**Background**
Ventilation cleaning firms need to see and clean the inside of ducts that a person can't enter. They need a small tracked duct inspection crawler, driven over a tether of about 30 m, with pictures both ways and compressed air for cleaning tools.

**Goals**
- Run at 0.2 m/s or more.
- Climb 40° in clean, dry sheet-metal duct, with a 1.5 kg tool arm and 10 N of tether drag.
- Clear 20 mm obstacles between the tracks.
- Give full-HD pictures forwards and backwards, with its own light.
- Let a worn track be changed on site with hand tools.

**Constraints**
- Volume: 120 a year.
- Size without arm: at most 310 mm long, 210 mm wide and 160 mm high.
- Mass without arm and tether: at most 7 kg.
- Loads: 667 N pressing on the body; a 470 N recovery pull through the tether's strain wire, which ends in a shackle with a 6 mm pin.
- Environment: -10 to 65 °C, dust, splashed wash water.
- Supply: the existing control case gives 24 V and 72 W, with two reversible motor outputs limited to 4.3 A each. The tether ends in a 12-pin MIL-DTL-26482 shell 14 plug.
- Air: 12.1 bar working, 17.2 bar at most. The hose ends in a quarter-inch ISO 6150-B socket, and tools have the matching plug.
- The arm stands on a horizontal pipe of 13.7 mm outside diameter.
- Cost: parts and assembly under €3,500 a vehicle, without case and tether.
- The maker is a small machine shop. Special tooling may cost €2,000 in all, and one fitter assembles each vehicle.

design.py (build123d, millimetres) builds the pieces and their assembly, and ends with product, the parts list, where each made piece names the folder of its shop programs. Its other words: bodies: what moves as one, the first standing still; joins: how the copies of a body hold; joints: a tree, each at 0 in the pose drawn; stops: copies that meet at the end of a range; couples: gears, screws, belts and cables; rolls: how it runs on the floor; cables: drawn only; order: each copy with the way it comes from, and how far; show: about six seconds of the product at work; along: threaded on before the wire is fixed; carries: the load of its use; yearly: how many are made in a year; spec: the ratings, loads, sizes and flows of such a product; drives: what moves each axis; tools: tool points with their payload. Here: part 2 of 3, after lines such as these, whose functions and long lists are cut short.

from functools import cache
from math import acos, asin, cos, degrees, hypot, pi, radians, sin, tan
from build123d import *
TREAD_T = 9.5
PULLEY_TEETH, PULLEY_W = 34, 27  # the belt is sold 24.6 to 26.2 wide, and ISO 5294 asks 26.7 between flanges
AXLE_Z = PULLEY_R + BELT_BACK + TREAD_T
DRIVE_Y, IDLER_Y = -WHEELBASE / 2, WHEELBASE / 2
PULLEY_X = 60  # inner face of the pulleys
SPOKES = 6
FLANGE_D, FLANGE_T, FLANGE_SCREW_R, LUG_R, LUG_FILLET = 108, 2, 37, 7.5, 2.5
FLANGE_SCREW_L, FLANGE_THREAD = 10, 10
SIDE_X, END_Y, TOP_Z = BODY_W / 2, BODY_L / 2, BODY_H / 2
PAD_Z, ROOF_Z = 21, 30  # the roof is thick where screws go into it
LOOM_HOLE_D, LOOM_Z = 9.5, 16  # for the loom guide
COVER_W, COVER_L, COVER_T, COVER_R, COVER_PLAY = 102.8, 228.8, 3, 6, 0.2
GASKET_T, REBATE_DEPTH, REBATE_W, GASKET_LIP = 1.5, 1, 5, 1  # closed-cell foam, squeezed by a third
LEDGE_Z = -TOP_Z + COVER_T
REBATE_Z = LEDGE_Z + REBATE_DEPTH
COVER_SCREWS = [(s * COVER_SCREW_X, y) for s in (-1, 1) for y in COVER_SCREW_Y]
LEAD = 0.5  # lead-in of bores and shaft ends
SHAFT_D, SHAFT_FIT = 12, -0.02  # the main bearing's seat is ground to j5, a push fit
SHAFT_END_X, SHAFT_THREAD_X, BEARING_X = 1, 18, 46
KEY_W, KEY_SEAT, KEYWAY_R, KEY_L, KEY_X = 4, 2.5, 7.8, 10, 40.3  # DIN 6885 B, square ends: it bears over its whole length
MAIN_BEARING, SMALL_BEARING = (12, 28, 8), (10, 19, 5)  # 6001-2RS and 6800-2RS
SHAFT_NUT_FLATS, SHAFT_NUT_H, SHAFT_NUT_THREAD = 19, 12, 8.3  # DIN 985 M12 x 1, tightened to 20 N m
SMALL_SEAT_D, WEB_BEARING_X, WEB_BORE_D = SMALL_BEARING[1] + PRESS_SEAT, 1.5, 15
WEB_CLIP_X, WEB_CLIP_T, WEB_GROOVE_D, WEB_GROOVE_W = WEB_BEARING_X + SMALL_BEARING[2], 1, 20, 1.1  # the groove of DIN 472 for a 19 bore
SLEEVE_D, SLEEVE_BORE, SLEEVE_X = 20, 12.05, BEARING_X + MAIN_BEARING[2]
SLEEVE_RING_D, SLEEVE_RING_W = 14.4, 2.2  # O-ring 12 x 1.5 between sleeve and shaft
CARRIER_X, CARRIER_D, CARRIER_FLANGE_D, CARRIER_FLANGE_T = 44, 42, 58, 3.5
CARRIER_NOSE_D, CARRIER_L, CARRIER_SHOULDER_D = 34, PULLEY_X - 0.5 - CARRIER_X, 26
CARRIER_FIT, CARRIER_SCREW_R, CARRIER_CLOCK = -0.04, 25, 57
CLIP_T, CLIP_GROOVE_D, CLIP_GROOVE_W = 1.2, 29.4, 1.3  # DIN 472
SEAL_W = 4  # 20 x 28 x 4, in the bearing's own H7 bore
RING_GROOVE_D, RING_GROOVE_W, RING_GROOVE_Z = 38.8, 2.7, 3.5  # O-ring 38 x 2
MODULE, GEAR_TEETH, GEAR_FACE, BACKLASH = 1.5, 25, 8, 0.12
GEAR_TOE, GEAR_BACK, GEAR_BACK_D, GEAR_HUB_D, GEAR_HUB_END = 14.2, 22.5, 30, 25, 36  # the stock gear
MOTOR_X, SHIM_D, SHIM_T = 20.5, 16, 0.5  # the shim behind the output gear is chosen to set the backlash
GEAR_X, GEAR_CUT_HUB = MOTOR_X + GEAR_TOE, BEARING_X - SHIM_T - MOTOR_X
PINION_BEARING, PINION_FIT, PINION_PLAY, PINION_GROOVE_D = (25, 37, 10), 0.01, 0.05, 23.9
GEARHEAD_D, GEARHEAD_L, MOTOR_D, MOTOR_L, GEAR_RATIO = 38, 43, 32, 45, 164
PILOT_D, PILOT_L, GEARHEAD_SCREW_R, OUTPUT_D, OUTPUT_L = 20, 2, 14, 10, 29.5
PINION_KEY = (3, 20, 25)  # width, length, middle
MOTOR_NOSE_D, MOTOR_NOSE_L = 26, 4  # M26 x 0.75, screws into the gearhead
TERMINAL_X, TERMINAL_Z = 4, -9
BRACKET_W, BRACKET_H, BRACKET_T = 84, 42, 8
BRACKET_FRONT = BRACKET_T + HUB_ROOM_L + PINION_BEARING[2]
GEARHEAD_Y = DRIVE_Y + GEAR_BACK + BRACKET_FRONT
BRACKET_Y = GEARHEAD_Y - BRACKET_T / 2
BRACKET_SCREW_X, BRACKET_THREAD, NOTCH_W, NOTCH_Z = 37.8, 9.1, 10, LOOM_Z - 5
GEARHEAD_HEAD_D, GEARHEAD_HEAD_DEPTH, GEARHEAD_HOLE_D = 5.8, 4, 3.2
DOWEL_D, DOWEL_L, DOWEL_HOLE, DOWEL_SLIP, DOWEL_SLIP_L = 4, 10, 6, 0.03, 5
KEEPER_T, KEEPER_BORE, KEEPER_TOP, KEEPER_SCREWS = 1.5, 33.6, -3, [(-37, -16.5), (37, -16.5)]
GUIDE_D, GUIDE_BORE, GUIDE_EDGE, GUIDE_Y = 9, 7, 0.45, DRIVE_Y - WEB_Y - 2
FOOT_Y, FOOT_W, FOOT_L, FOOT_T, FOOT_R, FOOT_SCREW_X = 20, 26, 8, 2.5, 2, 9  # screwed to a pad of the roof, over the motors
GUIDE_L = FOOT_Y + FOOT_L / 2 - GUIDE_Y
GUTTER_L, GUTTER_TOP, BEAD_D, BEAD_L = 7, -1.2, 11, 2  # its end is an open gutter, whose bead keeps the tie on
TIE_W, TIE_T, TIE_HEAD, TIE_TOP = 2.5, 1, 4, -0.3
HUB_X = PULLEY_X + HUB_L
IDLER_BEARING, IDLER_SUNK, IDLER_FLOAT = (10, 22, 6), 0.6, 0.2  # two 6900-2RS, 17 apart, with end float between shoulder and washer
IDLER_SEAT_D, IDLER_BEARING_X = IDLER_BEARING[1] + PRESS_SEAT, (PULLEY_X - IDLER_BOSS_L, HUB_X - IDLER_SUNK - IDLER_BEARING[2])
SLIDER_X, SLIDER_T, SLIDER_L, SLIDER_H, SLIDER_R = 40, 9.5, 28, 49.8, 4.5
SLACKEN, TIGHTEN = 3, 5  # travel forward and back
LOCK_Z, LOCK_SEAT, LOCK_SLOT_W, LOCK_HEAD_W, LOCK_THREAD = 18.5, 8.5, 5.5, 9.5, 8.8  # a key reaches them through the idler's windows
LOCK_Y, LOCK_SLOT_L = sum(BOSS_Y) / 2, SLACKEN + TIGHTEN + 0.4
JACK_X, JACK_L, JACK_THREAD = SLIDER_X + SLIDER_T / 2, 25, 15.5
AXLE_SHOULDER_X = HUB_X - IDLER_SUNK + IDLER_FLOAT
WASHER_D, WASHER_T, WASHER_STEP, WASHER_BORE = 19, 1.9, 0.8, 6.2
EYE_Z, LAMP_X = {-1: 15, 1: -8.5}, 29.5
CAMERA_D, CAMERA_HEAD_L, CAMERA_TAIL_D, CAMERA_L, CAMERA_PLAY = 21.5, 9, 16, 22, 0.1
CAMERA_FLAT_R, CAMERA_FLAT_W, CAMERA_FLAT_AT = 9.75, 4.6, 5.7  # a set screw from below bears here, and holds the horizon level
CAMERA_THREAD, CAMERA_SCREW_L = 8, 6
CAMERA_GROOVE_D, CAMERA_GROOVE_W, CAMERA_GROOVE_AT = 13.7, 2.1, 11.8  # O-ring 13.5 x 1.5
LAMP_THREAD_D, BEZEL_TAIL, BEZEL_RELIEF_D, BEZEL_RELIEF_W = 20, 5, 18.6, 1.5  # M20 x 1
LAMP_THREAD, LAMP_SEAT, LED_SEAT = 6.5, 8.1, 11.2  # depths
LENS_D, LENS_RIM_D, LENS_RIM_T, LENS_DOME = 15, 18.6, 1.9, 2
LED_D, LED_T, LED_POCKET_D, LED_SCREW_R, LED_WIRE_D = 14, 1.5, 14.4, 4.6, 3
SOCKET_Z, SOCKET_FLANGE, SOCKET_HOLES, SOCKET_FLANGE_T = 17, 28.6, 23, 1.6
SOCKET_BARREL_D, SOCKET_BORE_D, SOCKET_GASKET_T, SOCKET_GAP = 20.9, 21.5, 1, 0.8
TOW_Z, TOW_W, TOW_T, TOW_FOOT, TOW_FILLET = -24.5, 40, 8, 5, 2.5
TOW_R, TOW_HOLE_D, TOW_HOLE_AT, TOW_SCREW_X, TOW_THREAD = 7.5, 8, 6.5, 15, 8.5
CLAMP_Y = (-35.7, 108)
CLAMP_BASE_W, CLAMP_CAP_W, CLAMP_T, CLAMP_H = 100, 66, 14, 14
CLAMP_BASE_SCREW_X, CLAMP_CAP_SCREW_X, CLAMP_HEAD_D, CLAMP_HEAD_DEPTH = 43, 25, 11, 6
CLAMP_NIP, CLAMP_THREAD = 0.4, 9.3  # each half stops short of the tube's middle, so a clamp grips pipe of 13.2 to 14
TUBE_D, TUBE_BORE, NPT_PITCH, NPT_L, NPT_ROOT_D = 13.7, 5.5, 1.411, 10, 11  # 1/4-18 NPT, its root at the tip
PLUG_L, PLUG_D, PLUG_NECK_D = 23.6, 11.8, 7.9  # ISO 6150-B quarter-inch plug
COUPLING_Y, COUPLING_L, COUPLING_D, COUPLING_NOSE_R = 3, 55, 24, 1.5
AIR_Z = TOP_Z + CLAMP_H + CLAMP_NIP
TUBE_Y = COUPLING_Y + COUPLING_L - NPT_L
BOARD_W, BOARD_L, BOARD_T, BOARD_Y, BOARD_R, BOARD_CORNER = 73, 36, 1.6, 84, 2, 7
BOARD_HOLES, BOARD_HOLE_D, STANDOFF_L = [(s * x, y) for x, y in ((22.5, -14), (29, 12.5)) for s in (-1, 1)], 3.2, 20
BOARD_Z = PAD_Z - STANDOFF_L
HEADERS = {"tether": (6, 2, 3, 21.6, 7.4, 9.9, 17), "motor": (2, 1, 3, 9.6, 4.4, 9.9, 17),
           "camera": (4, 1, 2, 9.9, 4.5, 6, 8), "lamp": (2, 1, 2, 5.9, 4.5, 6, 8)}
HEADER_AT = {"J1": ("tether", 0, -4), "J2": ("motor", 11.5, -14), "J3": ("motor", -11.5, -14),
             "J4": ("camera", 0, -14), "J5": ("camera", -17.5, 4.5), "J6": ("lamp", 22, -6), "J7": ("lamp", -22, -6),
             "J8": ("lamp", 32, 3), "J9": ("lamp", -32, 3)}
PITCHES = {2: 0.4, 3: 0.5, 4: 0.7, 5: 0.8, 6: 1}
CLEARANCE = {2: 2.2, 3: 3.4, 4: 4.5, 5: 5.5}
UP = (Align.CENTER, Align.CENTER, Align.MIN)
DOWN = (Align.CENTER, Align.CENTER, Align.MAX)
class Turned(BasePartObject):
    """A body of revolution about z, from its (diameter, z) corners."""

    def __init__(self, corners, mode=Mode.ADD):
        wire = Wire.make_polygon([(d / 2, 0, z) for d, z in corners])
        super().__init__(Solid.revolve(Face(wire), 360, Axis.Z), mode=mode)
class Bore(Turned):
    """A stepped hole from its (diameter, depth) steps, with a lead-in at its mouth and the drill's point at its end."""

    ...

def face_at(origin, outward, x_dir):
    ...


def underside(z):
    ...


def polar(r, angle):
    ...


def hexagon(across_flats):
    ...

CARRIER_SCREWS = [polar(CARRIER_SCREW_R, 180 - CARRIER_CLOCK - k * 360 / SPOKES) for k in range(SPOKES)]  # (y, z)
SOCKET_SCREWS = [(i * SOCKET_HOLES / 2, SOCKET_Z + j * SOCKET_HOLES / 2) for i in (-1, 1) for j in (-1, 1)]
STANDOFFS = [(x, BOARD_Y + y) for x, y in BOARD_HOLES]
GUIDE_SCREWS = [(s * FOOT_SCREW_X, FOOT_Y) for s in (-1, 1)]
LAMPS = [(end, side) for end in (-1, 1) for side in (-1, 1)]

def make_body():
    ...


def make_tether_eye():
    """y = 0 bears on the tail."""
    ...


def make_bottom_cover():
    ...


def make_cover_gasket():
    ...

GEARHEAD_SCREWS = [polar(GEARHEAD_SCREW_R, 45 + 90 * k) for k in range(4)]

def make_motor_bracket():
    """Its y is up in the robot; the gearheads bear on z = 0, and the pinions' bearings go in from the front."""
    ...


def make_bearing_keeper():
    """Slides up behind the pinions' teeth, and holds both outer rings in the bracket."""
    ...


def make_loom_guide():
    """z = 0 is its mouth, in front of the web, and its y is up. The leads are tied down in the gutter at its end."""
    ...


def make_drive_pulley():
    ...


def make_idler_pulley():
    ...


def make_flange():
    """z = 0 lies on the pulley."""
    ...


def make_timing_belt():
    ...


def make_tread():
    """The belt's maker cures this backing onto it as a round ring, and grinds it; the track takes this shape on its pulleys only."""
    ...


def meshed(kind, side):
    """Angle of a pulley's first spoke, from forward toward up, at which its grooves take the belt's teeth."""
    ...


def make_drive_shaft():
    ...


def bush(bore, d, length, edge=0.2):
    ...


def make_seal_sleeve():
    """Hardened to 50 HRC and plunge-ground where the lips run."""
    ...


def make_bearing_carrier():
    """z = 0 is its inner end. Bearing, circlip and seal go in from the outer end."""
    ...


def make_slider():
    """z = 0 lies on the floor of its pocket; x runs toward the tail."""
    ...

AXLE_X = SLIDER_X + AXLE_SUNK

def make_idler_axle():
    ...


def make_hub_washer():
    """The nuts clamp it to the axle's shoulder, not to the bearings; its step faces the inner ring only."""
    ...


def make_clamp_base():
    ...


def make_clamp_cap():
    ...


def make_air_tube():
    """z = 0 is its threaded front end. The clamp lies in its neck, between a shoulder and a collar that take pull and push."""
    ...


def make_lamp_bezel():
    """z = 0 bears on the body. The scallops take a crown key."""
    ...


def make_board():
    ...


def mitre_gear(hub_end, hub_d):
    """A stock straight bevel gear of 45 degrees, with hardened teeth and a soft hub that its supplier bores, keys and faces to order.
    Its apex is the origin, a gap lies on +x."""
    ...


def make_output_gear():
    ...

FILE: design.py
PINION_CLIP_Z = GEAR_BACK + PINION_BEARING[2]


def make_pinion():
    with BuildPart() as gear:
        add(mitre_gear(GEAR_HUB_END, GEAR_HUB_D + PINION_FIT))
        with Locations((0, 0, PINION_CLIP_Z)):
            add(bush(PINION_GROOVE_D, GEAR_BACK_D, CLIP_GROOVE_W, 0), mode=Mode.SUBTRACT)
        Hole((OUTPUT_D + PINION_PLAY) / 2)
        Box(OUTPUT_D / 2 + 1.4, PINION_KEY[0], GEAR_HUB_END, align=(Align.MIN, Align.CENTER, Align.MIN), mode=Mode.SUBTRACT)
    return gear.part


def make_gear_key():
    """DIN 6885 form B; it stands on x = 0 and runs along z."""
    with BuildPart() as key:
        Box(KEY_W, KEY_W, KEY_L, align=(Align.MIN, Align.CENTER, Align.CENTER))
    return key.part


def make_gear_shim():
    return bush(SHAFT_D + 0.05, SHIM_D, SHIM_T, 0)


def make_key(width, length):
    """DIN 6885 form A; it stands on x = 0 and runs along z."""
    with BuildPart() as key:
        with BuildSketch(face_at((0, 0, 0), (1, 0, 0), (0, 0, 1))):
            SlotOverall(length, width)
        extrude(amount=width)
    return key.part


APEX_Z = DRIVE_Y - GEARHEAD_Y  # the cones' apex, from the gearhead's face
PINION_KEY_X = OUTPUT_D / 2 - 1.8


def make_gearhead():
    """z = 0 is its mounting face, the motor is toward +z."""
    with BuildPart() as case:
        Turned([(OUTPUT_D + 0.1, -PILOT_L), (PILOT_D - 0.6, -PILOT_L), (PILOT_D - 0.03, 0.3 - PILOT_L), (PILOT_D - 0.03, 0), (GEARHEAD_D - 1, 0), (GEARHEAD_D, 0.5),
                (GEARHEAD_D, GEARHEAD_L - 0.5), (GEARHEAD_D - 1, GEARHEAD_L), (MOTOR_NOSE_D, GEARHEAD_L), (MOTOR_NOSE_D, GEARHEAD_L - MOTOR_NOSE_L - 1),
                (8.2, GEARHEAD_L - MOTOR_NOSE_L - 1), (8.2, 25), (24.2, 25), (24.2, 14), (OUTPUT_D + 0.1, 14)])
        with Locations(underside(0)), Locations(*GEARHEAD_SCREWS):
            Bore((3, 7))
    return case.part


def make_gearhead_output():
    with BuildPart() as output:
        Turned([(0, -OUTPUT_L), (OUTPUT_D - 1, -OUTPUT_L), (OUTPUT_D - 0.01, LEAD - OUTPUT_L), (OUTPUT_D - 0.01, 14.05), (24, 14.05), (24, 24.95), (0, 24.95)])
        with Locations((PINION_KEY_X, 0, APEX_Z + PINION_KEY[2])):
            add(make_key(*PINION_KEY[:2]), mode=Mode.SUBTRACT)
    return output.part


def make_gearhead_input():
    with BuildPart() as sun:
        Turned([(3.97, 25.5), (8, 25.5), (8, 35.5), (3.97, 35.5)])
    return sun.part


def make_motor():
    """z = 0 is the face on the gearhead; its two tags stand on the rear face, below the middle, which is -y here."""
    with BuildPart() as motor:
        Turned([(4.1, -MOTOR_NOSE_L), (MOTOR_NOSE_D, -MOTOR_NOSE_L), (MOTOR_NOSE_D, 0), (MOTOR_D, 0), (MOTOR_D, MOTOR_L - 1), (MOTOR_D - 2, MOTOR_L), (10, MOTOR_L), (10, MOTOR_L + 2), (0, MOTOR_L + 2),
                (0, MOTOR_L), (4.1, MOTOR_L), (4.1, 37.05), (21, 37.05), (21, 4.95), (4.1, 4.95)])
        with Locations((0, TERMINAL_Z, MOTOR_L)), GridLocations(2 * TERMINAL_X, 0, 2, 1):
            Box(0.5, 2.8, 4, align=UP)
    return motor.part


def make_motor_rotor():
    with BuildPart() as rotor:
        Turned([(0, 25.5 - GEARHEAD_L), (4, 25.5 - GEARHEAD_L), (4, 5), (20.4, 5), (20.4, 37), (4, 37), (4, MOTOR_L - 1), (0, MOTOR_L - 1)])
    return rotor.part


# ---------------------------------------------------------------- bought: optics, air, electrics

def make_camera_lights():
    with BuildPart() as ring:
        Turned([(11.4, -2.6), (15, -2.6), (15, -2), (11.4, -2)])
        with Locations((0, 0, -2)), PolarLocations(6.6, 8):
            Box(1.3, 2, 1.6, align=UP)
    return ring.part


def make_camera():
    """z = 0 is its face. The flat in its head, toward -y, is the bottom of its view; the groove in its tail takes an O-ring."""
    front, back = CAMERA_GROOVE_W / 2 - CAMERA_GROOVE_AT, -CAMERA_GROOVE_W / 2 - CAMERA_GROOVE_AT
    with BuildPart() as camera:
        Turned([(0, -2), (6, -2), (6, -1), (8.6, -0.2), (10, -0.2), (10, -0.7), (16.6, -0.7), (16.6, 0), (CAMERA_D - 1, 0), (CAMERA_D, -0.5),
                (CAMERA_D, -CAMERA_HEAD_L), (CAMERA_TAIL_D, -CAMERA_HEAD_L), (CAMERA_TAIL_D, front), (CAMERA_GROOVE_D, front), (CAMERA_GROOVE_D, back),
                (CAMERA_TAIL_D, back), (CAMERA_TAIL_D, 0.6 - CAMERA_L), (CAMERA_TAIL_D - 1.2, -CAMERA_L), (0, -CAMERA_L)])
        with Locations((0, -CAMERA_FLAT_R, -CAMERA_FLAT_AT)):
            Box(CAMERA_D, CAMERA_D, CAMERA_FLAT_W, align=(Align.CENTER, Align.MAX, Align.CENTER), mode=Mode.SUBTRACT)
        add(make_camera_lights(), mode=Mode.SUBTRACT)
    return camera.part


def make_camera_lens():
    with BuildPart() as lens:
        with BuildSketch(Plane.XZ):
            with BuildLine():
                Polyline((0, -0.4), (0, -2), (3, -2), (3, -1))
                TangentArc((0, -0.4), (3, -1), tangent=(1, 0))
            make_face()
        revolve(axis=Axis.Z)
    return lens.part


def make_lens():
    """z = 0 is the back of its rim."""
    top = LENS_RIM_T + BEZEL_TAIL - 0.7
    with BuildPart() as lens:
        with BuildSketch(Plane.XZ):
            with BuildLine():
                Polyline((0, top + LENS_DOME), (0, 0), (LENS_RIM_D / 2, 0), (LENS_RIM_D / 2, LENS_RIM_T), (LENS_D / 2, LENS_RIM_T), (LENS_D / 2, top))
                TangentArc((0, top + LENS_DOME), (LENS_D / 2, top), tangent=(1, 0))
            make_face()
        revolve(axis=Axis.Z)
    return lens.part


def make_led_module():
    with BuildPart() as led:
        Cylinder(LED_D / 2, LED_T, align=UP)
        with Locations((0, 0, LED_T)):
            Box(3.5, 3.5, 0.7, align=UP)
            Cylinder(1.4, 1.5, align=UP)
            with GridLocations(0, 2 * LED_SCREW_R, 1, 2):
                Bore((CLEARANCE[2], LED_T))
            with Locations((LED_SCREW_R, 0)):
                Bore((LED_WIRE_D, LED_T))
    return led.part


def make_coupling():
    """z = 0 is its mouth; ISO 6150-B socket in front, 1/4 NPT behind."""
    with BuildPart() as coupling:
        Turned([(PLUG_D + 0.2, 0), (COUPLING_D - 1, 0), (COUPLING_D - 1, 5), (COUPLING_D - 3, 5), (COUPLING_D - 3, 5.6), (COUPLING_D - 1, 5.6),
                (COUPLING_D - 1, 12), (COUPLING_D, 13), (COUPLING_D, 24),
                (COUPLING_D - 3, 24), (COUPLING_D - 3, 30), (COUPLING_D - 1, 30), (COUPLING_D - 1, 41), (PLUG_D + 0.2, 41)])
        fillet(coupling.edges().group_by(Axis.Z)[0].sort_by(SortBy.LENGTH)[-1], COUPLING_NOSE_R)
        with BuildSketch(Plane.XY.offset(41)):
            hexagon(21)
        extrude(amount=COUPLING_L - 41)
        with Locations((0, 0, COUPLING_L)):
            Bore((TUBE_D, NPT_L + 2), (7, COUPLING_L))
    return coupling.part


def make_coupling_ring():
    return bush(COUPLING_D - 3, COUPLING_D, 6, 0.2)


SOCKET_PINS = [(x, z) for z in (1.8, -1.8) for x in (-6.5, -3.9, -1.3, 1.3, 3.9, 6.5)]
SOCKET_BACK = 8


def make_receptacle():
    """z = 0 is the back of its flange."""
    with BuildPart() as shell:
        with BuildSketch():
            RectangleRounded(SOCKET_FLANGE, SOCKET_FLANGE, 2.8)
            with GridLocations(SOCKET_HOLES, SOCKET_HOLES, 2, 2):
                Circle(1.6, mode=Mode.SUBTRACT)
        extrude(amount=SOCKET_FLANGE_T)
        Turned([(0, -SOCKET_BACK), (SOCKET_BARREL_D, -SOCKET_BACK), (SOCKET_BARREL_D, 0), (22.2, 0), (22.2, 13), (19, 13), (19, 4), (0, 4)])
        with Locations(*[(x, y, 4) for x, y in SOCKET_PINS]):
            Cylinder(0.5, 6, align=UP)
        with Locations((0, 0, 9.5)), PolarLocations(11, 3, 90):
            Cylinder(1, 3, rotation=(0, 90, 0))
    return shell.part


def make_receptacle_gasket():
    with BuildPart() as gasket:
        with BuildSketch():
            RectangleRounded(SOCKET_FLANGE, SOCKET_FLANGE, 2.8)
            Circle(SOCKET_BORE_D / 2 + LEAD, mode=Mode.SUBTRACT)
            with GridLocations(SOCKET_HOLES, SOCKET_HOLES, 2, 2):
                Circle(1.6, mode=Mode.SUBTRACT)
        extrude(amount=SOCKET_GASKET_T)
    return gasket.part


def plug_shape(kind, grow=0):
    """A plug with its keying rib."""
    pins, rows, pitch, _, _, _, mated = HEADERS[kind]
    with BuildPart(mode=Mode.PRIVATE) as plug:
        with BuildSketch(Plane.XY.offset(1.5)):
            Rectangle(pins * pitch + 0.6 + grow, rows * pitch + 0.2 + grow)
            with Locations((0, rows * pitch / 2)):
                Rectangle(1.5 + grow, 1 + grow)
        extrude(amount=mated - 1.5)
    return plug.part


def make_header(kind):
    with BuildPart() as header:
        Box(*HEADERS[kind][3:6], align=UP)
        add(plug_shape(kind, 0.04), mode=Mode.SUBTRACT)
    return header.part


def make_plug(kind):
    with BuildPart() as plug:
        add(plug_shape(kind))
    return plug.part


# ---------------------------------------------------------------- bought: fasteners, bearings, seals

def socket_screw(d, length, head_d, head_h, key, sunk=False):
    """The origin is the middle of the face that bears, or of a countersunk head's top."""
    tip = [(d, 0.12 * d - length), (0.76 * d, -length), (0, -length)]
    head = [(0, 0), (head_d, 0), (d, -head_h)] if sunk else [(0, head_h), (head_d - 0.2 * head_h, head_h), (head_d, 0.9 * head_h), (head_d, 0), (d, 0)]
    with BuildPart() as screw:
        Turned(head + tip)
        with BuildSketch(Plane.XY.offset(head[0][1])):
            hexagon(key)
        extrude(amount=-0.55 * d if head_h >= d else -0.44 * d, mode=Mode.SUBTRACT)
    return screw.part


def make_cap_screw(d, length):
    head_d, key = {3: (5.5, 2.5), 4: (7, 3), 5: (8.5, 4)}[d]
    return socket_screw(d, length, head_d, d, key)


def make_pan_screw(d, length):
    head_d, head_h = {2: (4, 1.6), 3: (5.6, 2.4)}[d]
    with BuildPart() as screw:
        Turned([(0, head_h), (0.6 * head_d, head_h), (head_d, 0.45 * head_h), (head_d, 0), (d, 0), (d, 0.12 * d - length), (0.76 * d, -length), (0, -length)])
        with Locations((0, 0, head_h)), PolarLocations(0, 2, angular_range=180):
            Box(0.5 * head_d, 0.12 * head_d, head_h, mode=Mode.SUBTRACT)
    return screw.part


def make_set_screw():
    with BuildPart() as screw:
        Turned([(0, 0), (4, 0), (4, 0.48 - CAMERA_SCREW_L), (3.04, -CAMERA_SCREW_L), (0, -CAMERA_SCREW_L)])
        with BuildSketch():
            hexagon(2)
        extrude(amount=-2.3, mode=Mode.SUBTRACT)
    return screw.part


def make_nut(d, flats, height):
    corner = flats / cos(pi / 6)
    with BuildPart() as nut:
        with BuildSketch():
            hexagon(flats)
        extrude(amount=height)
        Turned([(d, 0), (flats - 0.1, 0), (corner + 0.1, 0.06 * flats), (corner + 0.1, height - 0.06 * flats), (flats - 0.1, height), (d, height)], mode=Mode.INTERSECT)
    return nut.part


def make_shaft_nut():
    """z = 0 is the face that bears; the nylon ring is in the collar."""
    with BuildPart() as nut:
        add(make_nut(SHAFT_D, SHAFT_NUT_FLATS, SHAFT_NUT_THREAD))
        Turned([(SHAFT_D, SHAFT_NUT_THREAD), (SHAFT_NUT_FLATS - 1, SHAFT_NUT_THREAD), (SHAFT_NUT_FLATS - 1, SHAFT_NUT_H - 1), (SHAFT_NUT_FLATS - 3, SHAFT_NUT_H), (SHAFT_D, SHAFT_NUT_H)])
    return nut.part


def make_dome_nut():
    with BuildPart() as nut:
        add(make_nut(6, 10, 4.8))
        with Locations((0, 0, 7.25)):
            Cylinder(4.75, 2.45, align=DOWN)
            Sphere(4.75, arc_size1=0, align=UP)
        with Locations(underside(0)):
            Bore((6, 7.2))
    return nut.part


def make_standoff():
    """z = 0 is the shoulder of its male end."""
    with BuildPart() as standoff:
        with BuildSketch():
            hexagon(5.5)
        extrude(amount=STANDOFF_L)
        Cylinder(1.5, 6, align=DOWN)
        with Locations((0, 0, STANDOFF_L)):
            Bore((3, 7))
    return standoff.part


def make_dowel():
    with BuildPart() as dowel:
        Cylinder(DOWEL_D / 2, DOWEL_L, align=UP)
        chamfer(dowel.edges().filter_by(GeomType.CIRCLE), 0.4)
    return dowel.part


def make_inner_ring(size):
    bore, outside, width = size
    return bush(bore, bore + 0.32 * (outside - bore), width, 0)


def make_outer_ring(size):
    bore, outside, width = size
    with BuildPart() as ring:
        add(bush(bore + 0.32 * (outside - bore) + 0.5, outside, width, 0))
        chamfer(ring.edges().filter_by(GeomType.CIRCLE).group_by(SortBy.RADIUS)[-1], 0.3)
    return ring.part


def make_pinion_bearing_outer():
    """Its seals lie below its faces."""
    with BuildPart() as ring:
        add(make_outer_ring(PINION_BEARING))
        with Locations(Plane.XY.offset(PINION_BEARING[2]), underside(0)):
            Bore((33.2, 0.4))
    return ring.part


def make_o_ring(bore, cord):
    with BuildPart() as ring:
        Torus((bore + cord) / 2, cord / 2)
    return ring.part


def make_lip_seal():
    """Its open side and main lip, at z = 0, face the duct; grease lies between the two lips."""
    outside = MAIN_BEARING[1]
    with BuildPart() as seal:
        Turned([(outside, 0), (outside, SEAL_W), (SLEEVE_D + 1, SEAL_W), (SLEEVE_D - 0.1, SEAL_W - 0.9), (SLEEVE_D + 1, SEAL_W - 1.5), (SLEEVE_D - 0.3, 1),
                (SLEEVE_D + 0.6, 0.3), (SLEEVE_D + 2, 0.3), (SLEEVE_D + 3, SEAL_W - 1), (outside - 2, SEAL_W - 1), (outside - 2, 0)])
    return seal.part


def make_pinion_circlip():
    with BuildPart() as clip:
        with BuildSketch():
            with Locations((-0.6, 0)):
                Circle(PINION_GROOVE_D / 2 + 2.4)
            with Locations(polar(14.2, 12), polar(14.2, -12)):
                Circle(2.1)
                Circle(1, mode=Mode.SUBTRACT)
            Circle(PINION_GROOVE_D / 2, mode=Mode.SUBTRACT)
            with Locations((PINION_GROOVE_D / 2, 0)):
                Rectangle(10, 2.4, mode=Mode.SUBTRACT)
        extrude(amount=CLIP_T)
    return clip.part


def make_circlip():
    with BuildPart() as clip:
        with BuildSketch():
            Circle(CLIP_GROOVE_D / 2)
            with Locations((0.5, 0)):
                Circle(CLIP_GROOVE_D / 2 - 2.4, mode=Mode.SUBTRACT)
            with Locations(polar(12.2, 24), polar(12.2, -24)):
                Circle(2)
                Circle(1, mode=Mode.SUBTRACT)
            with Locations((CLIP_GROOVE_D / 2, 0)):
                Rectangle(10, 6.5, mode=Mode.SUBTRACT)
        extrude(amount=CLIP_T)
    return clip.part


def make_web_circlip():
    """An inverted ring: its lugs point outward, so that it clears the thin bearing's inner ring."""
    with BuildPart() as clip:
        with BuildSketch():
            Circle(WEB_GROOVE_D / 2)
            Circle(WEB_GROOVE_D / 2 - 2.5, mode=Mode.SUBTRACT)
            with Locations(polar(8.5, 30), polar(8.5, -30)):
                Circle(0.6, mode=Mode.SUBTRACT)
            with Locations((WEB_GROOVE_D / 2, 0)):
                Rectangle(10, 5.5, mode=Mode.SUBTRACT)
        extrude(amount=WEB_CLIP_T)
    return clip.part


def make_cable_tie():
    """Drawn tight round the guide's gutter and the leads in it; its head is toward -y."""
    with BuildPart() as tie:
        with BuildSketch():
            for grow, mode in ((TIE_T, Mode.ADD), (0, Mode.SUBTRACT)):
                with BuildSketch(mode=mode):
                    Circle(GUIDE_D / 2 + grow)
                    with Locations((0, TIE_TOP + grow)):
                        Rectangle(2 * GUIDE_D, GUIDE_D, align=(Align.CENTER, Align.MIN), mode=Mode.SUBTRACT)
        extrude(amount=TIE_W / 2, both=True)
        with Locations((0, -GUIDE_D / 2 - TIE_T / 2)):
            Box(TIE_HEAD, TIE_HEAD, TIE_HEAD, align=(Align.CENTER, Align.MAX, Align.CENTER))
    return tie.part


# ---------------------------------------------------------------- places

SIDES = {-1: "right", 1: "left"}
BODY_AT = Pos(0, 0, AXLE_Z)


def place(origin, z_dir, x_dir):
    return BODY_AT * Plane(origin=origin, x_dir=x_dir, z_dir=z_dir).location


def on_axle(side, y, x, angle=0, outward=1):
    """On a cross axis, x from the middle; angle runs from forward toward up."""
    return place((side * x, y, 0), (side * outward, 0, 0), (0, -cos(radians(angle)), sin(radians(angle))))


def on_drive(side, x):
    return on_axle(side, DRIVE_Y, x, meshed("drive", side))


def on_idler(side, x):
    return on_axle(side, IDLER_Y, x, meshed("idler", side))


def on_pinion(side):
    """At the cones' apex, turned so that a tooth meets a gap of the output gear."""
    angle = radians(180 - meshed("drive", side) - 180 / GEAR_TEETH)
    return place((side * MOTOR_X, DRIVE_Y, 0), (0, 1, 0), (side * cos(angle), 0, sin(angle)))


def on_gearmotor(side, z=0):
    return place((side * MOTOR_X, GEARHEAD_Y + z, 0), (0, 1, 0), (-1, 0, 0))


def on_end(end, x, z, depth=0, way=1):
    return place((x, end * (END_Y - depth), z), (0, end, 0), (way, 0, 0))


def on_lamp(end, side, depth):
    return on_end(end, side * LAMP_X, EYE_Z[end], depth, -side)


def on_camera(end, depth=0):
    """Its y is up."""
    return on_end(end, 0, EYE_Z[end], depth, -end)


def from_below(x, y, z):
    return place((x, y, z), (0, 0, -1), (1, 0, 0))


BOARD_AT = place((0, BOARD_Y, BOARD_Z), (0, 0, -1), (-1, 0, 0))
BRACKET_AT = place((0, GEARHEAD_Y, 0), (0, -1, 0), (1, 0, 0))
GUIDE_AT = place((0, GUIDE_Y, LOOM_Z), (0, 1, 0), (-1, 0, 0))
WHEELS = [(kind, y, side) for kind, y in (("drive", DRIVE_Y), ("idler", IDLER_Y)) for side in SIDES]
INNER_FLANGES = [on_axle(side, y, PULLEY_X, meshed(kind, side), -1) for kind, y, side in WHEELS]
OUTER_FLANGES = [on_axle(side, y, PULLEY_X + PULLEY_W, meshed(kind, side)) for kind, y, side in WHEELS]
TRACKS = [place((side * (PULLEY_X + PULLEY_W / 2), 0, 0), (1, 0, 0), (0, 1, 0)) for side in SIDES]
CAP_Z = [TOP_Z + CLAMP_H, TOP_Z + CLAMP_H + 2 * CLAMP_NIP]  # the front clamp is empty and shut
IDLER_BEARINGS = [on_idler(s, x) for s in SIDES for x in IDLER_BEARING_X]


def headers_at(kind):
    return [BOARD_AT * Pos(x, y, BOARD_T) for k, x, y in HEADER_AT.values() if k == kind]


if __name__ == "__main__":
    flange, drive_pulley, idler_pulley, belt, tread = make_flange(), make_drive_pulley(), make_idler_pulley(), make_timing_belt(), make_tread()
    shaft, sleeve, carrier, gear, pinion = make_drive_shaft(), make_seal_sleeve(), make_bearing_carrier(), make_output_gear(), make_pinion()
    slider, axle, washer = make_slider(), make_idler_axle(), make_hub_washer()
    base, cap, bezel, lens, led = make_clamp_base(), make_clamp_cap(), make_lamp_bezel(), make_lens(), make_led_module()
    cover_screw, carrier_screw = (socket_screw(3, length, 6.72, 1.86, 2, sunk=True) for length in (8, 10))
    flange_screw, m5, m2_pan, m3_pan = socket_screw(5, FLANGE_SCREW_L, 9, 2, 3), make_cap_screw(5, 16), make_pan_screw(2, 4), make_pan_screw(3, 6)
    assembly = Compound(children=[
        BODY_AT * make_body(),  # Body-1
        from_below(0, 0, COVER_T - TOP_Z) * make_bottom_cover(),  # Bottom cover-1
        from_below(0, 0, (LEDGE_Z + REBATE_Z + GASKET_T) / 2) * make_cover_gasket(),  # Cover gasket-1
        *[from_below(x, y, -TOP_Z) * cover_screw for x, y in COVER_SCREWS],  # Cover screw
        *[on_drive(s, PULLEY_X) * drive_pulley for s in SIDES],  # Drive pulley
        *[on_idler(s, PULLEY_X) * idler_pulley for s in SIDES],  # Idler pulley
        *[at * flange for at in INNER_FLANGES],  # Inner flange
        *[at * flange for at in OUTER_FLANGES],  # Outer flange
        *[at * Pos(*polar(FLANGE_SCREW_R, k * 360 / SPOKES), FLANGE_T) * flange_screw for at in INNER_FLANGES + OUTER_FLANGES for k in range(SPOKES)],  # Flange screw
        *[at * belt for at in TRACKS],  # Timing belt
        *[at * tread for at in TRACKS],  # Tread
        *[on_drive(s, SHAFT_END_X) * shaft for s in SIDES],  # Drive shaft
        *[on_drive(s, KEY_X) * Pos(SHAFT_D / 2 - KEY_SEAT, 0) * make_gear_key() for s in SIDES],  # Gear key
        *[on_drive(s, SLEEVE_X) * sleeve for s in SIDES],  # Seal sleeve
        *[on_drive(s, PULLEY_X - SLEEVE_RING_W / 2) * make_o_ring(12, 1.5) for s in SIDES],  # Sleeve O-ring
        *[on_drive(s, BEARING_X - SHIM_T) * make_gear_shim() for s in SIDES],  # Gear shim
        *[on_drive(s, MOTOR_X) * gear for s in SIDES],  # Output gear
        *[on_axle(s, DRIVE_Y, GEAR_X, outward=-1) * make_shaft_nut() for s in SIDES],  # Shaft nut

        *[on_axle(s, DRIVE_Y, CARRIER_X, CARRIER_CLOCK) * carrier for s in SIDES],  # Bearing carrier
        *[Pos(0, 0, z) * on_axle(s, DRIVE_Y + y, SIDE_X + CARRIER_FLANGE_T) * carrier_screw for s in SIDES for y, z in CARRIER_SCREWS],  # Carrier screw
        *[on_axle(s, DRIVE_Y, CARRIER_X + RING_GROOVE_Z + RING_GROOVE_W / 2) * make_o_ring(38, 2) for s in SIDES],  # Carrier O-ring
        *[on_axle(s, DRIVE_Y, CARRIER_X + CARRIER_L, outward=-1) * make_lip_seal() for s in SIDES],  # Lip seal
        *[on_axle(s, DRIVE_Y, SLEEVE_X) * make_circlip() for s in SIDES],  # Circlip
        *[on_drive(s, BEARING_X) * make_inner_ring(MAIN_BEARING) for s in SIDES],  # Main bearing inner
        *[on_drive(s, BEARING_X) * make_outer_ring(MAIN_BEARING) for s in SIDES],  # Main bearing outer
        *[on_drive(s, WEB_BEARING_X) * make_inner_ring(SMALL_BEARING) for s in SIDES],  # Small bearing inner
        *[on_drive(s, WEB_BEARING_X) * make_outer_ring(SMALL_BEARING) for s in SIDES],  # Small bearing outer
        *[on_axle(s, DRIVE_Y, WEB_CLIP_X, -90) * make_web_circlip() for s in SIDES],  # Web circlip
        *[at * make_inner_ring(IDLER_BEARING) for at in IDLER_BEARINGS],  # Idler bearing inner
        *[at * make_outer_ring(IDLER_BEARING) for at in IDLER_BEARINGS],  # Idler bearing outer
        BRACKET_AT * make_motor_bracket(),  # Motor bracket-1
        *[from_below(s * BRACKET_SCREW_X, BRACKET_Y, PAD_Z - BRACKET_H) * make_cap_screw(4, 50) for s in SIDES],  # Bracket screw
        *[from_below(s * MOTOR_X, BRACKET_Y, PAD_Z + DOWEL_HOLE) * make_dowel() for s in SIDES],  # Dowel
        *[on_gearmotor(s) * make_gearhead() for s in SIDES],  # Gearhead
        *[on_pinion(s) * Pos(0, 0, -APEX_Z) * make_gearhead_output() for s in SIDES],  # Gearhead output
        *[on_gearmotor(s) * make_gearhead_input() for s in SIDES],  # Gearhead input
        *[on_gearmotor(s, GEARHEAD_L) * make_motor() for s in SIDES],  # Motor
        *[on_gearmotor(s, GEARHEAD_L) * make_motor_rotor() for s in SIDES],  # Motor rotor
        *[BRACKET_AT * Pos(s * MOTOR_X + x, y, BRACKET_T - GEARHEAD_HEAD_DEPTH) * make_cap_screw(3, 10) for s in SIDES for x, y in GEARHEAD_SCREWS],  # Gearhead screw
        *[on_pinion(s) * pinion for s in SIDES],  # Pinion
        *[on_pinion(s) * Pos(PINION_KEY_X, 0, PINION_KEY[2]) * make_key(*PINION_KEY[:2]) for s in SIDES],  # Pinion key
        *[on_pinion(s) * Pos(0, 0, GEAR_BACK) * make_inner_ring(PINION_BEARING) for s in SIDES],  # Pinion bearing inner
        *[on_pinion(s) * Pos(0, 0, GEAR_BACK) * make_pinion_bearing_outer() for s in SIDES],  # Pinion bearing outer
        *[on_pinion(s) * Pos(0, 0, PINION_CLIP_Z) * make_pinion_circlip() for s in SIDES],  # Pinion circlip
        BRACKET_AT * Pos(0, 0, BRACKET_FRONT) * make_bearing_keeper(),  # Bearing keeper-1
        *[BRACKET_AT * Pos(x, y, BRACKET_FRONT + KEEPER_T) * m3_pan for x, y in KEEPER_SCREWS],  # Keeper screw
        GUIDE_AT * make_loom_guide(),  # Loom guide-1
        *[from_below(x, y, PAD_Z - FOOT_T) * make_pan_screw(3, 8) for x, y in GUIDE_SCREWS],  # Guide screw
        GUIDE_AT * Pos(0, 0, GUIDE_L + (GUTTER_L - BEAD_L) / 2) * make_cable_tie(),  # Cable tie-1
        *[on_axle(s, IDLER_Y, SLIDER_X, 180) * slider for s in SIDES],  # Slider
        *[Pos(0, 0, z) * on_axle(s, LOCK_Y, SLIDER_X + LOCK_SEAT) * m5 for s in SIDES for z in (-LOCK_Z, LOCK_Z)],  # Lock screw
        *[on_end(1, s * JACK_X, 0) * make_cap_screw(5, JACK_L) for s in SIDES],  # Jack screw
        *[on_axle(s, IDLER_Y, AXLE_X) * axle for s in SIDES],  # Idler axle
        *[on_axle(s, IDLER_Y, AXLE_SHOULDER_X) * washer for s in SIDES],  # Hub washer
        *[on_axle(s, IDLER_Y, AXLE_SHOULDER_X + WASHER_T) * make_nut(6, 10, 3) for s in SIDES],  # Axle nut
        *[on_axle(s, IDLER_Y, AXLE_SHOULDER_X + WASHER_T + 3, 25) * make_dome_nut() for s in SIDES],  # Dome nut
        *[on_camera(e) * make_camera() for e in EYE_Z],  # Camera
        *[on_camera(e) * make_camera_lights() for e in EYE_Z],  # Camera lights
        *[on_camera(e) * make_camera_lens() for e in EYE_Z],  # Camera lens
        *[on_camera(e, CAMERA_GROOVE_AT) * make_o_ring(13.5, 1.5) for e in EYE_Z],  # Camera O-ring
        *[from_below(0, e * (END_Y - CAMERA_FLAT_AT), z - CAMERA_FLAT_R - CAMERA_SCREW_L) * make_set_screw() for e, z in EYE_Z.items()],  # Camera screw
        *[on_lamp(*at, 0) * bezel for at in LAMPS],  # Lamp bezel
        *[on_lamp(*at, BEZEL_TAIL + LENS_RIM_T) * lens for at in LAMPS],  # Lamp lens
        *[on_lamp(*at, (BEZEL_TAIL + LENS_RIM_T + LAMP_SEAT) / 2) * make_o_ring(16, 1.5) for at in LAMPS],  # Lamp O-ring
        *[on_lamp(*at, LED_SEAT) * led for at in LAMPS],  # LED module
        *[on_lamp(*at, LED_SEAT - LED_T) * Pos(0, y) * m2_pan for at in LAMPS for y in (-LED_SCREW_R, LED_SCREW_R)],  # LED screw
        on_end(1, 0, SOCKET_Z, -SOCKET_GAP) * make_receptacle(),  # Tether receptacle-1
        on_end(1, 0, SOCKET_Z, (SOCKET_GASKET_T - SOCKET_GAP) / 2) * make_receptacle_gasket(),  # Receptacle gasket-1
        *[on_end(1, x, z, -SOCKET_GAP - SOCKET_FLANGE_T) * make_pan_screw(3, 8) for x, z in SOCKET_SCREWS],  # Receptacle screw
        BODY_AT * Pos(0, END_Y, TOW_Z) * make_tether_eye(),  # Tether eye-1
        *[on_end(1, s * TOW_SCREW_X, TOW_Z, -TOW_FOOT) * make_cap_screw(4, 12) for s in SIDES],  # Eye screw
        *[from_below(x, y, PAD_Z) * make_standoff() for x, y in STANDOFFS],  # Standoff
        BOARD_AT * make_board(),  # Distribution board-1
        *[from_below(x, y, BOARD_Z - BOARD_T) * m3_pan for x, y in STANDOFFS],  # Board screw
        *[at * make_header("tether") for at in headers_at("tether")],  # Tether header
        *[at * make_plug("tether") for at in headers_at("tether")],  # Tether plug
        *[at * make_header("motor") for at in headers_at("motor")],  # Motor header
        *[at * make_plug("motor") for at in headers_at("motor")],  # Motor plug
        *[at * make_header("camera") for at in headers_at("camera")],  # Camera header
        *[at * make_plug("camera") for at in headers_at("camera")],  # Camera plug
        *[at * make_header("lamp") for at in headers_at("lamp")],  # Lamp header
        *[at * make_plug("lamp") for at in headers_at("lamp")],  # Lamp plug
        *[BODY_AT * Pos(0, y, TOP_Z) * base for y in CLAMP_Y],  # Clamp base
        *[BODY_AT * Pos(0, y, z) * cap for y, z in zip(CLAMP_Y, CAP_Z)],  # Clamp cap
        *[BODY_AT * Pos(s * CLAMP_BASE_SCREW_X, y, TOP_Z + CLAMP_H - CLAMP_HEAD_DEPTH) * m5 for y in CLAMP_Y for s in SIDES],  # Base screw
        *[BODY_AT * Pos(s * CLAMP_CAP_SCREW_X, y, z + CLAMP_H - CLAMP_HEAD_DEPTH) * m5 for y, z in zip(CLAMP_Y, CAP_Z) for s in SIDES],  # Cap screw
        place((0, TUBE_Y, AIR_Z), (0, 1, 0), (1, 0, 0)) * make_air_tube(),  # Air tube-1
        place((0, COUPLING_Y, AIR_Z), (0, 1, 0), (1, 0, 0)) * make_coupling(),  # Air coupling-1
        place((0, COUPLING_Y + 24, AIR_Z), (0, 1, 0), (1, 0, 0)) * make_coupling_ring(),  # Coupling ring-1
    ])


# ---------------------------------------------------------------- product

def made(folder, material, finish, **more):
    return {"folder": folder, "material": material, "finish": finish, **more}


def bought(name, finish, material, grams, **more):
    return {"bought": name, "finish": finish, "material": material, "grams": grams, **more}


def thread(male, d, pitch, start, end):
    return {"male": male, "d": d, "pitch": pitch, "from": list(start), "to": list(end)}


def copies(name, *numbers):
    return [f"{name}-{n}" for n in numbers]


def nth(name, n, each):
    """The nth set of so many copies."""
    return copies(name, *range((n - 1) * each + 1, n * each + 1))


def at(x, y, z):
    """From the body's middle to the floor's frame."""
    return [x, y, z + AXLE_Z]


def lead(d, finish, *route):
    return {"d": d, "finish": finish, "through": [["frame", at(*point), list(way)] for point, way in route]}


def plug_end(ref, dx=0, dy=0):
    """Where a wire enters a plug."""
    kind, x, y = HEADER_AT[ref]
    return -x + dx, BOARD_Y + y + dy, BOARD_Z - BOARD_T - HEADERS[kind][6]


ALUMINIUM, STAINLESS, BLACK, BRIGHT = "aluminium 6061-T6", "stainless steel 303", "black anodised", "stainless steel"
SHAFT_STEEL = "stainless steel 420"
MOTOR, GEARHEAD = "brushed DC motor 24 V 28.6 W 8100 rpm", f"planetary gearbox {GEARHEAD_D} mm, {GEAR_RATIO}:1, 10 N m continuous, 15 N m peak"
TRACK = f"backed timing belt 240L100, endless, neoprene with glass cord and {TREAD_T} mm of red natural rubber, ground"
GEAR, ROW_BEARING = "mitre gear m1.5 z25, hub 25, teeth induction hardened", "double-row angular-contact ball bearing 3805-2RS, 25x37x10"
CAMERA = "flush camera 1080p 90 deg, 12 V 1.5 W, with LED ring and locking flat"
COUPLING = "air quick coupling ISO 6150-B, 1/4 NPT female, 20 bar"
CONNECTORS = {"Tether": "Micro-Fit 3.0 connector pair 2x6, 8.5 A", "Motor": "Micro-Fit 3.0 connector pair 1x2, 8.5 A",
              "Camera": "JST PH connector pair 4 pin, 2 A", "Lamp": "JST PH connector pair 2 pin, 2 A"}
XP, XM, YP, YM, ZP, ZM = (1, 0, 0), (-1, 0, 0), (0, 1, 0), (0, -1, 0), (0, 0, 1), (0, 0, -1)

pieces = {
    "Body": made("body", ALUMINIUM, BLACK, threads=[thread(False, LAMP_THREAD_D, 1, (s * LAMP_X, e * END_Y, EYE_Z[e]), (s * LAMP_X, e * (END_Y - LAMP_THREAD), EYE_Z[e])) for e, s in LAMPS]),
    "Bottom cover": made("bottom_cover", ALUMINIUM, BLACK),
    "Cover gasket": made("cover_gasket", "foam", "black rubber"),
    "Motor bracket": made("motor_bracket", ALUMINIUM, "aluminium"),
    "Bearing keeper": made("bearing_keeper", "stainless steel 304", BRIGHT),
    "Loom guide": made("loom_guide", "PA12", "white plastic"),
    "Tether eye": made("tether_eye", ALUMINIUM, BLACK),
    "Drive pulley": made("drive_pulley", ALUMINIUM, BLACK),
    "Idler pulley": made("idler_pulley", ALUMINIUM, BLACK),
    "Inner flange": made("flange", "aluminium 5052-H32", BLACK),
    "Outer flange": made("flange", "aluminium 5052-H32", "aluminium"),
    "Drive shaft": made("drive_shaft", SHAFT_STEEL, BRIGHT),
    "Seal sleeve": made("seal_sleeve", SHAFT_STEEL, BRIGHT),
    "Bearing carrier": made("bearing_carrier", ALUMINIUM, BLACK),
    "Slider": made("slider", ALUMINIUM, BLACK),
    "Idler axle": made("idler_axle", STAINLESS, BRIGHT),
    "Hub washer": made("hub_washer", STAINLESS, BRIGHT),
    "Clamp base": made("clamp_base", ALUMINIUM, BLACK),
    "Clamp cap": made("clamp_cap", ALUMINIUM, BLACK),
    "Air tube": made("air_tube", STAINLESS, BRIGHT),
    "Lamp bezel": made("lamp_bezel", ALUMINIUM, BLACK, threads=[thread(True, LAMP_THREAD_D, 1, (0, 0, -BEZEL_RELIEF_W), (0, 0, -BEZEL_TAIL))]),
    "Distribution board": made("board", "FR4", "green plastic"),
    "Timing belt": bought(TRACK, "black rubber", "rubber CR", 52),
    "Tread": bought(TRACK, "#f04a14 rubber", "rubber NR", 188),
    "Gearhead": bought(GEARHEAD, "steel", "steel", 212, threads=[thread(False, MOTOR_NOSE_D, 0.75, (0, 0, GEARHEAD_L), (0, 0, GEARHEAD_L - MOTOR_NOSE_L - 1)),
                                                                 *[thread(False, 3, 0.5, (x, y, 0), (x, y, 7)) for x, y in GEARHEAD_SCREWS]]),
    "Gearhead input": bought(GEARHEAD, "steel", "steel", 3),
    "Gearhead output": bought(GEARHEAD, "steel", "steel", 40),
    "Motor": bought(MOTOR, "zinc steel", "steel", 120, threads=[thread(True, MOTOR_NOSE_D, 0.75, (0, 0, 0), (0, 0, -MOTOR_NOSE_L))]),
    "Motor rotor": bought(MOTOR, "copper", "copper", 55),
    "Output gear": bought(f"{GEAR}, bore 12 with keyway, hub shortened", "blackened steel", "steel C45", 54),
    "Pinion": bought(f"{GEAR}, bore 10 with keyway, hub k5 with circlip groove", "blackened steel", "steel C45", 92),
    "Gear shim": bought(f"precision shim ring {SHAFT_D}x{SHIM_D}x{SHIM_T}", "steel", "steel", 0.3),
    "Gear key": bought(f"parallel key DIN 6885 B 4x4x{KEY_L}", "steel", "steel C45", 1.3),
    "Pinion key": bought(f"parallel key DIN 6885 A 3x3x{PINION_KEY[1]}", "steel", "steel C45", 1.4),
    "Pinion bearing inner": bought(ROW_BEARING, "steel", "bearing steel 100Cr6", 13), "Pinion bearing outer": bought(ROW_BEARING, "steel", "bearing steel 100Cr6", 21),
    "Pinion circlip": bought("circlip DIN 471 25x1.2", "blackened steel", "spring steel", 1.9, flexible=True),
    "Idler bearing inner": {"bought": "BEARING 6900"}, "Idler bearing outer": {"bought": "BEARING 6900"},
    "Main bearing inner": {"bought": "BEARING 6001"}, "Main bearing outer": {"bought": "BEARING 6001"},
    "Small bearing inner": {"bought": "BEARING 6800"}, "Small bearing outer": {"bought": "BEARING 6800"},
    "Shaft nut": bought("nylon-insert lock nut DIN 985 M12x1", "zinc steel", "steel", 16, threads=[thread(False, SHAFT_D, 1, (0, 0, 0), (0, 0, SHAFT_NUT_H))]),
    "Circlip": bought("circlip DIN 472 28x1.2", "blackened steel", "spring steel", 1.8, flexible=True),
    "Web circlip": bought("inverted circlip for bores 19x1, DIN 472 groove", "blackened steel", "spring steel", 0.8, flexible=True),
    "Cable tie": bought(f"cable tie {TIE_W} x 100, heat-stabilised PA66", "white plastic", "PA6", 0.1, flexible=True),
    "Lip seal": bought("double-lip shaft seal 20x28x4 NBR", "black rubber", "rubber NBR", 2),
    "Carrier O-ring": {"bought": "ORING 38x2"}, "Sleeve O-ring": {"bought": "ORING 12x1.5"}, "Camera O-ring": {"bought": "ORING 13.5x1.5"}, "Lamp O-ring": {"bought": "ORING 16x1.5"},
    "Camera": bought(CAMERA, BLACK, "aluminium", 16),
    "Camera lights": bought(CAMERA, "white plastic", "PC", 0.2),
    "Camera lens": bought(CAMERA, "#101418 glass", "glass", 0.1),
    "Lamp lens": bought("frosted LED lens 15 mm with rim, PC", "#f4f1e6 plastic", "PC", 1.5),
    "LED module": bought("white LED 3 V 2 W 300 lm on a 14 mm aluminium board", "white plastic", "aluminium", 0.8),
    "Tether receptacle": bought("receptacle MIL-DTL-26482 shell 14, 12 pins, 7.5 A, flanged", "nickel", "aluminium", 18),
    "Receptacle gasket": bought("flange gasket for shell 14, NBR", "black rubber", "rubber NBR", 0.5),
    **{f"{use} {part}": bought(name, "black plastic" if "Micro" in name else "white plastic", "PA6", 2 if use == "Tether" else 0.4)
       for use, name in CONNECTORS.items() for part in ("header", "plug")},
    "Air coupling": bought(COUPLING, "chrome", "brass", 105, threads=[thread(False, TUBE_D, NPT_PITCH, (0, 0, COUPLING_L), (0, 0, COUPLING_L - NPT_L - 2))]),
    "Coupling ring": bought(COUPLING, "#7fc46a plastic", "acetal (POM)", 1.2),
    "Flange screw": bought("extra low head socket screw M5x10, head 9 x 2, A2", BRIGHT, "stainless steel 304", 2.3, threads=[thread(True, 5, 0.8, (0, 0, 0), (0, 0, -FLANGE_SCREW_L))]),
    "Standoff": bought("hexagon standoff M3x20, male and female", "nickel", "brass", 4,
                       threads=[thread(True, 3, 0.5, (0, 0, 0), (0, 0, -6)), thread(False, 3, 0.5, (0, 0, STANDOFF_L), (0, 0, STANDOFF_L - 7))]),
    **{name: {"bought": size, "finish": BRIGHT} for name, size in {
        "Cover screw": "ISO10642 M3x8", "Carrier screw": "ISO10642 M3x10", "Gearhead screw": "ISO4762 M3x10", "Receptacle screw": "ISO7045 M3x8",
        "Bracket screw": "ISO4762 M4x50", "Lock screw": "ISO4762 M5x16", "Base screw": "ISO4762 M5x16", "Cap screw": "ISO4762 M5x16",
        "Jack screw": f"ISO4762 M5x{JACK_L}", "Camera screw": f"ISO4026 M4x{CAMERA_SCREW_L}", "LED screw": "ISO7045 M2x4", "Board screw": "ISO7045 M3x6",
        "Keeper screw": "ISO7045 M3x6", "Guide screw": "ISO7045 M3x8", "Eye screw": "ISO4762 M4x12", "Axle nut": "ISO4035 M6", "Dome nut": "DIN1587 M6", "Dowel": f"ISO2338 {DOWEL_D}x{DOWEL_L}"}.items()},
}

bodies, joins, joints, couples, stops, drives = {"frame": ["Body-1"]}, [], [], [], [], []
drive_steps, idler_steps, track_steps, motor_steps = [], [], [], []
for n, (side, name) in enumerate(SIDES.items(), 1):
    one = lambda *names: [f"{piece}-{n}" for piece in names]
    flanges = lambda k: [f"Inner flange-{k}", f"Outer flange-{k}", *nth("Flange screw", k, SPOKES), *nth("Flange screw", k + 4, SPOKES)]
    out, inward = [side, 0, 0], [-side, 0, 0]
    idler_bearing = lambda k: [f"Idler bearing {ring}-{2 * n - 1 + k}" for ring in ("inner", "outer")]
    bodies[f"{name} drive"] = one("Drive pulley", "Drive shaft", "Gear key", "Seal sleeve", "Sleeve O-ring", "Gear shim", "Output gear", "Shaft nut",
                                  "Main bearing inner", "Small bearing inner") + flanges(n)
    bodies[f"{name} pinion"] = one("Pinion", "Pinion key", "Pinion bearing inner", "Pinion circlip", "Gearhead output")
    bodies[f"{name} rotor"] = one("Motor rotor", "Gearhead input")
    bodies[f"{name} slider"] = one("Slider", "Idler axle", "Hub washer", "Axle nut", "Dome nut") + nth("Idler bearing inner", n, 2)
    bodies[f"{name} idler"] = one("Idler pulley") + nth("Idler bearing outer", n, 2) + flanges(n + 2)
    bodies[f"{name} jack"] = one("Jack screw")
    # Dowels (m6) and lip seals are oversize as sold, and are drawn at their nominal sizes
    joins += [[*one("Pinion bearing inner", "Pinion"), "press"], [*one("Lip seal", "Bearing carrier"), "press"],
              [*one("Small bearing outer"), "Body-1", "press"], [*one("Dowel"), "Body-1", "press"], [*one("Idler axle", "Slider"), "press"],
              *[[ring, *one("Idler pulley"), "press"] for ring in nth("Idler bearing outer", n, 2)], [*one("Gearhead input", "Motor rotor"), "press"]]
    # With the lock screws eased, the jack screw's head stays on the tail and draws the slider back, 0.8 mm a turn; backed off, it lets the belt
    # pull the slider forward. It only pulls, so screw and slider are listed as two joints that move one after the other
    turns = 360 / PITCHES[5]
    joints += [
        {"name": f"{name} drive", "type": "hinge", "on": "frame", "moves": f"{name} drive", "at": at(side * BEARING_X, DRIVE_Y, 0), "axis": XP},
        {"name": f"{name} pinion", "type": "hinge", "on": "frame", "moves": f"{name} pinion", "at": at(side * MOTOR_X, GEARHEAD_Y, 0), "axis": YP},
        {"name": f"{name} rotor", "type": "hinge", "on": "frame", "moves": f"{name} rotor", "at": at(side * MOTOR_X, GEARHEAD_Y + GEARHEAD_L, 0), "axis": YP},
        {"name": f"{name} adjuster", "type": "slide", "on": "frame", "moves": f"{name} slider", "at": at(side * SLIDER_X, IDLER_Y, 0), "axis": YP,
         "range": [-SLACKEN, TIGHTEN], "after": {f"{name} jack": SLACKEN * turns}, "holds_by": [f"Lock screw-{2 * n}", *one("Slider")]},
        {"name": f"{name} jack", "type": "screw", "on": f"{name} slider", "moves": f"{name} jack", "at": at(side * JACK_X, END_Y, 0), "axis": YP,
         "pitch": PITCHES[5], "range": [-TIGHTEN * turns, SLACKEN * turns], "after": {f"{name} adjuster": TIGHTEN}},
        {"name": f"{name} idler", "type": "hinge", "on": f"{name} slider", "moves": f"{name} idler", "at": at(side * HUB_X, IDLER_Y, 0), "axis": XP}]
    stops += [{"joint": f"{name} adjuster", "at": end, "between": [*one("Slider"), "Body-1"]} for end in (-SLACKEN, TIGHTEN)]
    couples += [
        {"follows": f"{name} pinion", "drive": f"{name} drive", "ratio": -side, "between": one("Pinion", "Output gear")},
        {"follows": f"{name} rotor", "drive": f"{name} pinion", "ratio": GEAR_RATIO, "between": one("Gearhead input", "Gearhead output"), "unit": True},
        {"follows": f"{name} idler", "drive": f"{name} drive", "between": one("Idler pulley", "Drive pulley"), "belt": f"Timing belt-{n}"}]
    # 24 mN m at 8100 rpm, through 164:1 and the mitre gears at 68%: 2.7 N m at 49 rpm, 0.266 m/s; the bridge's limit of 4.3 A gives the peak
    drives += [{"joint": f"{name} drive", "by": one("Motor", "Motor rotor"), "rated": 2.7, "peak": 12, "speed": 296}]

    put = lambda names, way, travel: {"put": names, "from": list(way), "travel": travel}
    keyed = lambda place: list(place.x_axis.direction)
    motor_steps += [
        {"group": f"{name} gearmotor", "steps": [{"put": one("Gearhead", "Gearhead input", "Gearhead output")}, put(one("Motor", "Motor rotor"), YP, 25),
                                                 put(one("Pinion key"), keyed(on_pinion(side)), 10)]},
        put([f"@{name} gearmotor"], YP, 45), put(nth("Gearhead screw", n, 4), YM, 35),
        {"group": f"{name} bevel", "steps": [{"put": one("Pinion")}, put(one("Pinion bearing inner", "Pinion bearing outer"), YP, 15), put(one("Pinion circlip"), YP, 10)]},
        put([f"@{name} bevel"], YM, 30)]
    # To change a seal, the cartridge comes out, its nut and gear come off, and the shaft is pushed out of the bearing, which stays in the carrier
    drive_steps += [
        {"group": f"{name} carrier", "steps": [{"put": one("Bearing carrier")}, put(one("Main bearing inner", "Main bearing outer"), out, 20), put(one("Circlip"), out, 10),
                                               put(one("Lip seal"), out, 10), put(one("Carrier O-ring"), inward, 15)]},
        {"group": f"{name} pulley", "steps": [{"put": one("Drive pulley")}, put([f"Inner flange-{n}"], inward, 10), put(nth("Flange screw", n, SPOKES), inward, 15)]},
        {"group": f"{name} cartridge", "steps": [
            {"put": one("Drive shaft")}, put([f"@{name} pulley"], inward, 90), put(one("Sleeve O-ring"), inward, 65), put(one("Seal sleeve"), inward, 65),
            put([f"@{name} carrier"], inward, 65), put(one("Gear shim"), inward, 50),
            {"put": one("Gear key"), "path": [[2.6 * v for v in keyed(on_drive(side, 0))], [-47 * side, 0, 0]]},
            put(one("Output gear"), inward, 50), put(one("Shaft nut"), inward, 40)]},
        put([f"@{name} cartridge"], out, 60), put(nth("Carrier screw", n, SPOKES), out, 45)]
    idler_steps += [
        {"group": f"{name} axle", "steps": [{"put": one("Slider")}, put(one("Idler axle"), inward, 45)]},
        put([f"@{name} axle"], out, 20), put(nth("Lock screw", n, 2), out, 30), put(one("Jack screw"), YP, 35),
        {"group": f"{name} wheel", "steps": [
            {"put": one("Idler pulley")}, put(idler_bearing(0), inward, 10), put(idler_bearing(1), out, 25),
            put([f"Inner flange-{n + 2}"], inward, 15), put(nth("Flange screw", n + 2, SPOKES), inward, 20)]},
        put([f"@{name} wheel"], out, 40), put(one("Hub washer"), out, 20), put(one("Axle nut"), out, 20), put(one("Dome nut"), out, 20)]
    track_steps += [put(one("Timing belt", "Tread"), out, 35),
                    put(copies("Outer flange", n, n + 2), out, 10), put(nth("Flange screw", n + 4, SPOKES) + nth("Flange screw", n + 6, SPOKES), out, 15)]

HEADER_COPIES = [f"{use} header-{k + 1}" for use in CONNECTORS for k in range(len(headers_at(use.lower())))]
joins += [[header, "Distribution board-1", "solder"] for header in HEADER_COPIES]
joins += [["Air tube-1", "Clamp cap-2", "clamp"], ["Cable tie-1", "Loom guide-1", "tie"]]

optics_steps = {}
for n, name, way in ((1, "nose", YM), (2, "tail", YP)):
    optics_steps[name] = [
        put(nth("LED module", n, 2), way, 20), put(nth("LED screw", n, 4), way, 20), put(nth("Lamp O-ring", n, 2), way, 15), put(nth("Lamp lens", n, 2), way, 15),
        put(nth("Lamp bezel", n, 2), way, 15),
        {"group": f"camera {n}", "steps": [{"put": [f"{part}-{n}" for part in ("Camera", "Camera lights", "Camera lens")]}, put([f"Camera O-ring-{n}"], [-v for v in way], 15)]},
        put([f"@camera {n}"], way, 30), put([f"Camera screw-{n}"], ZM, 45)]
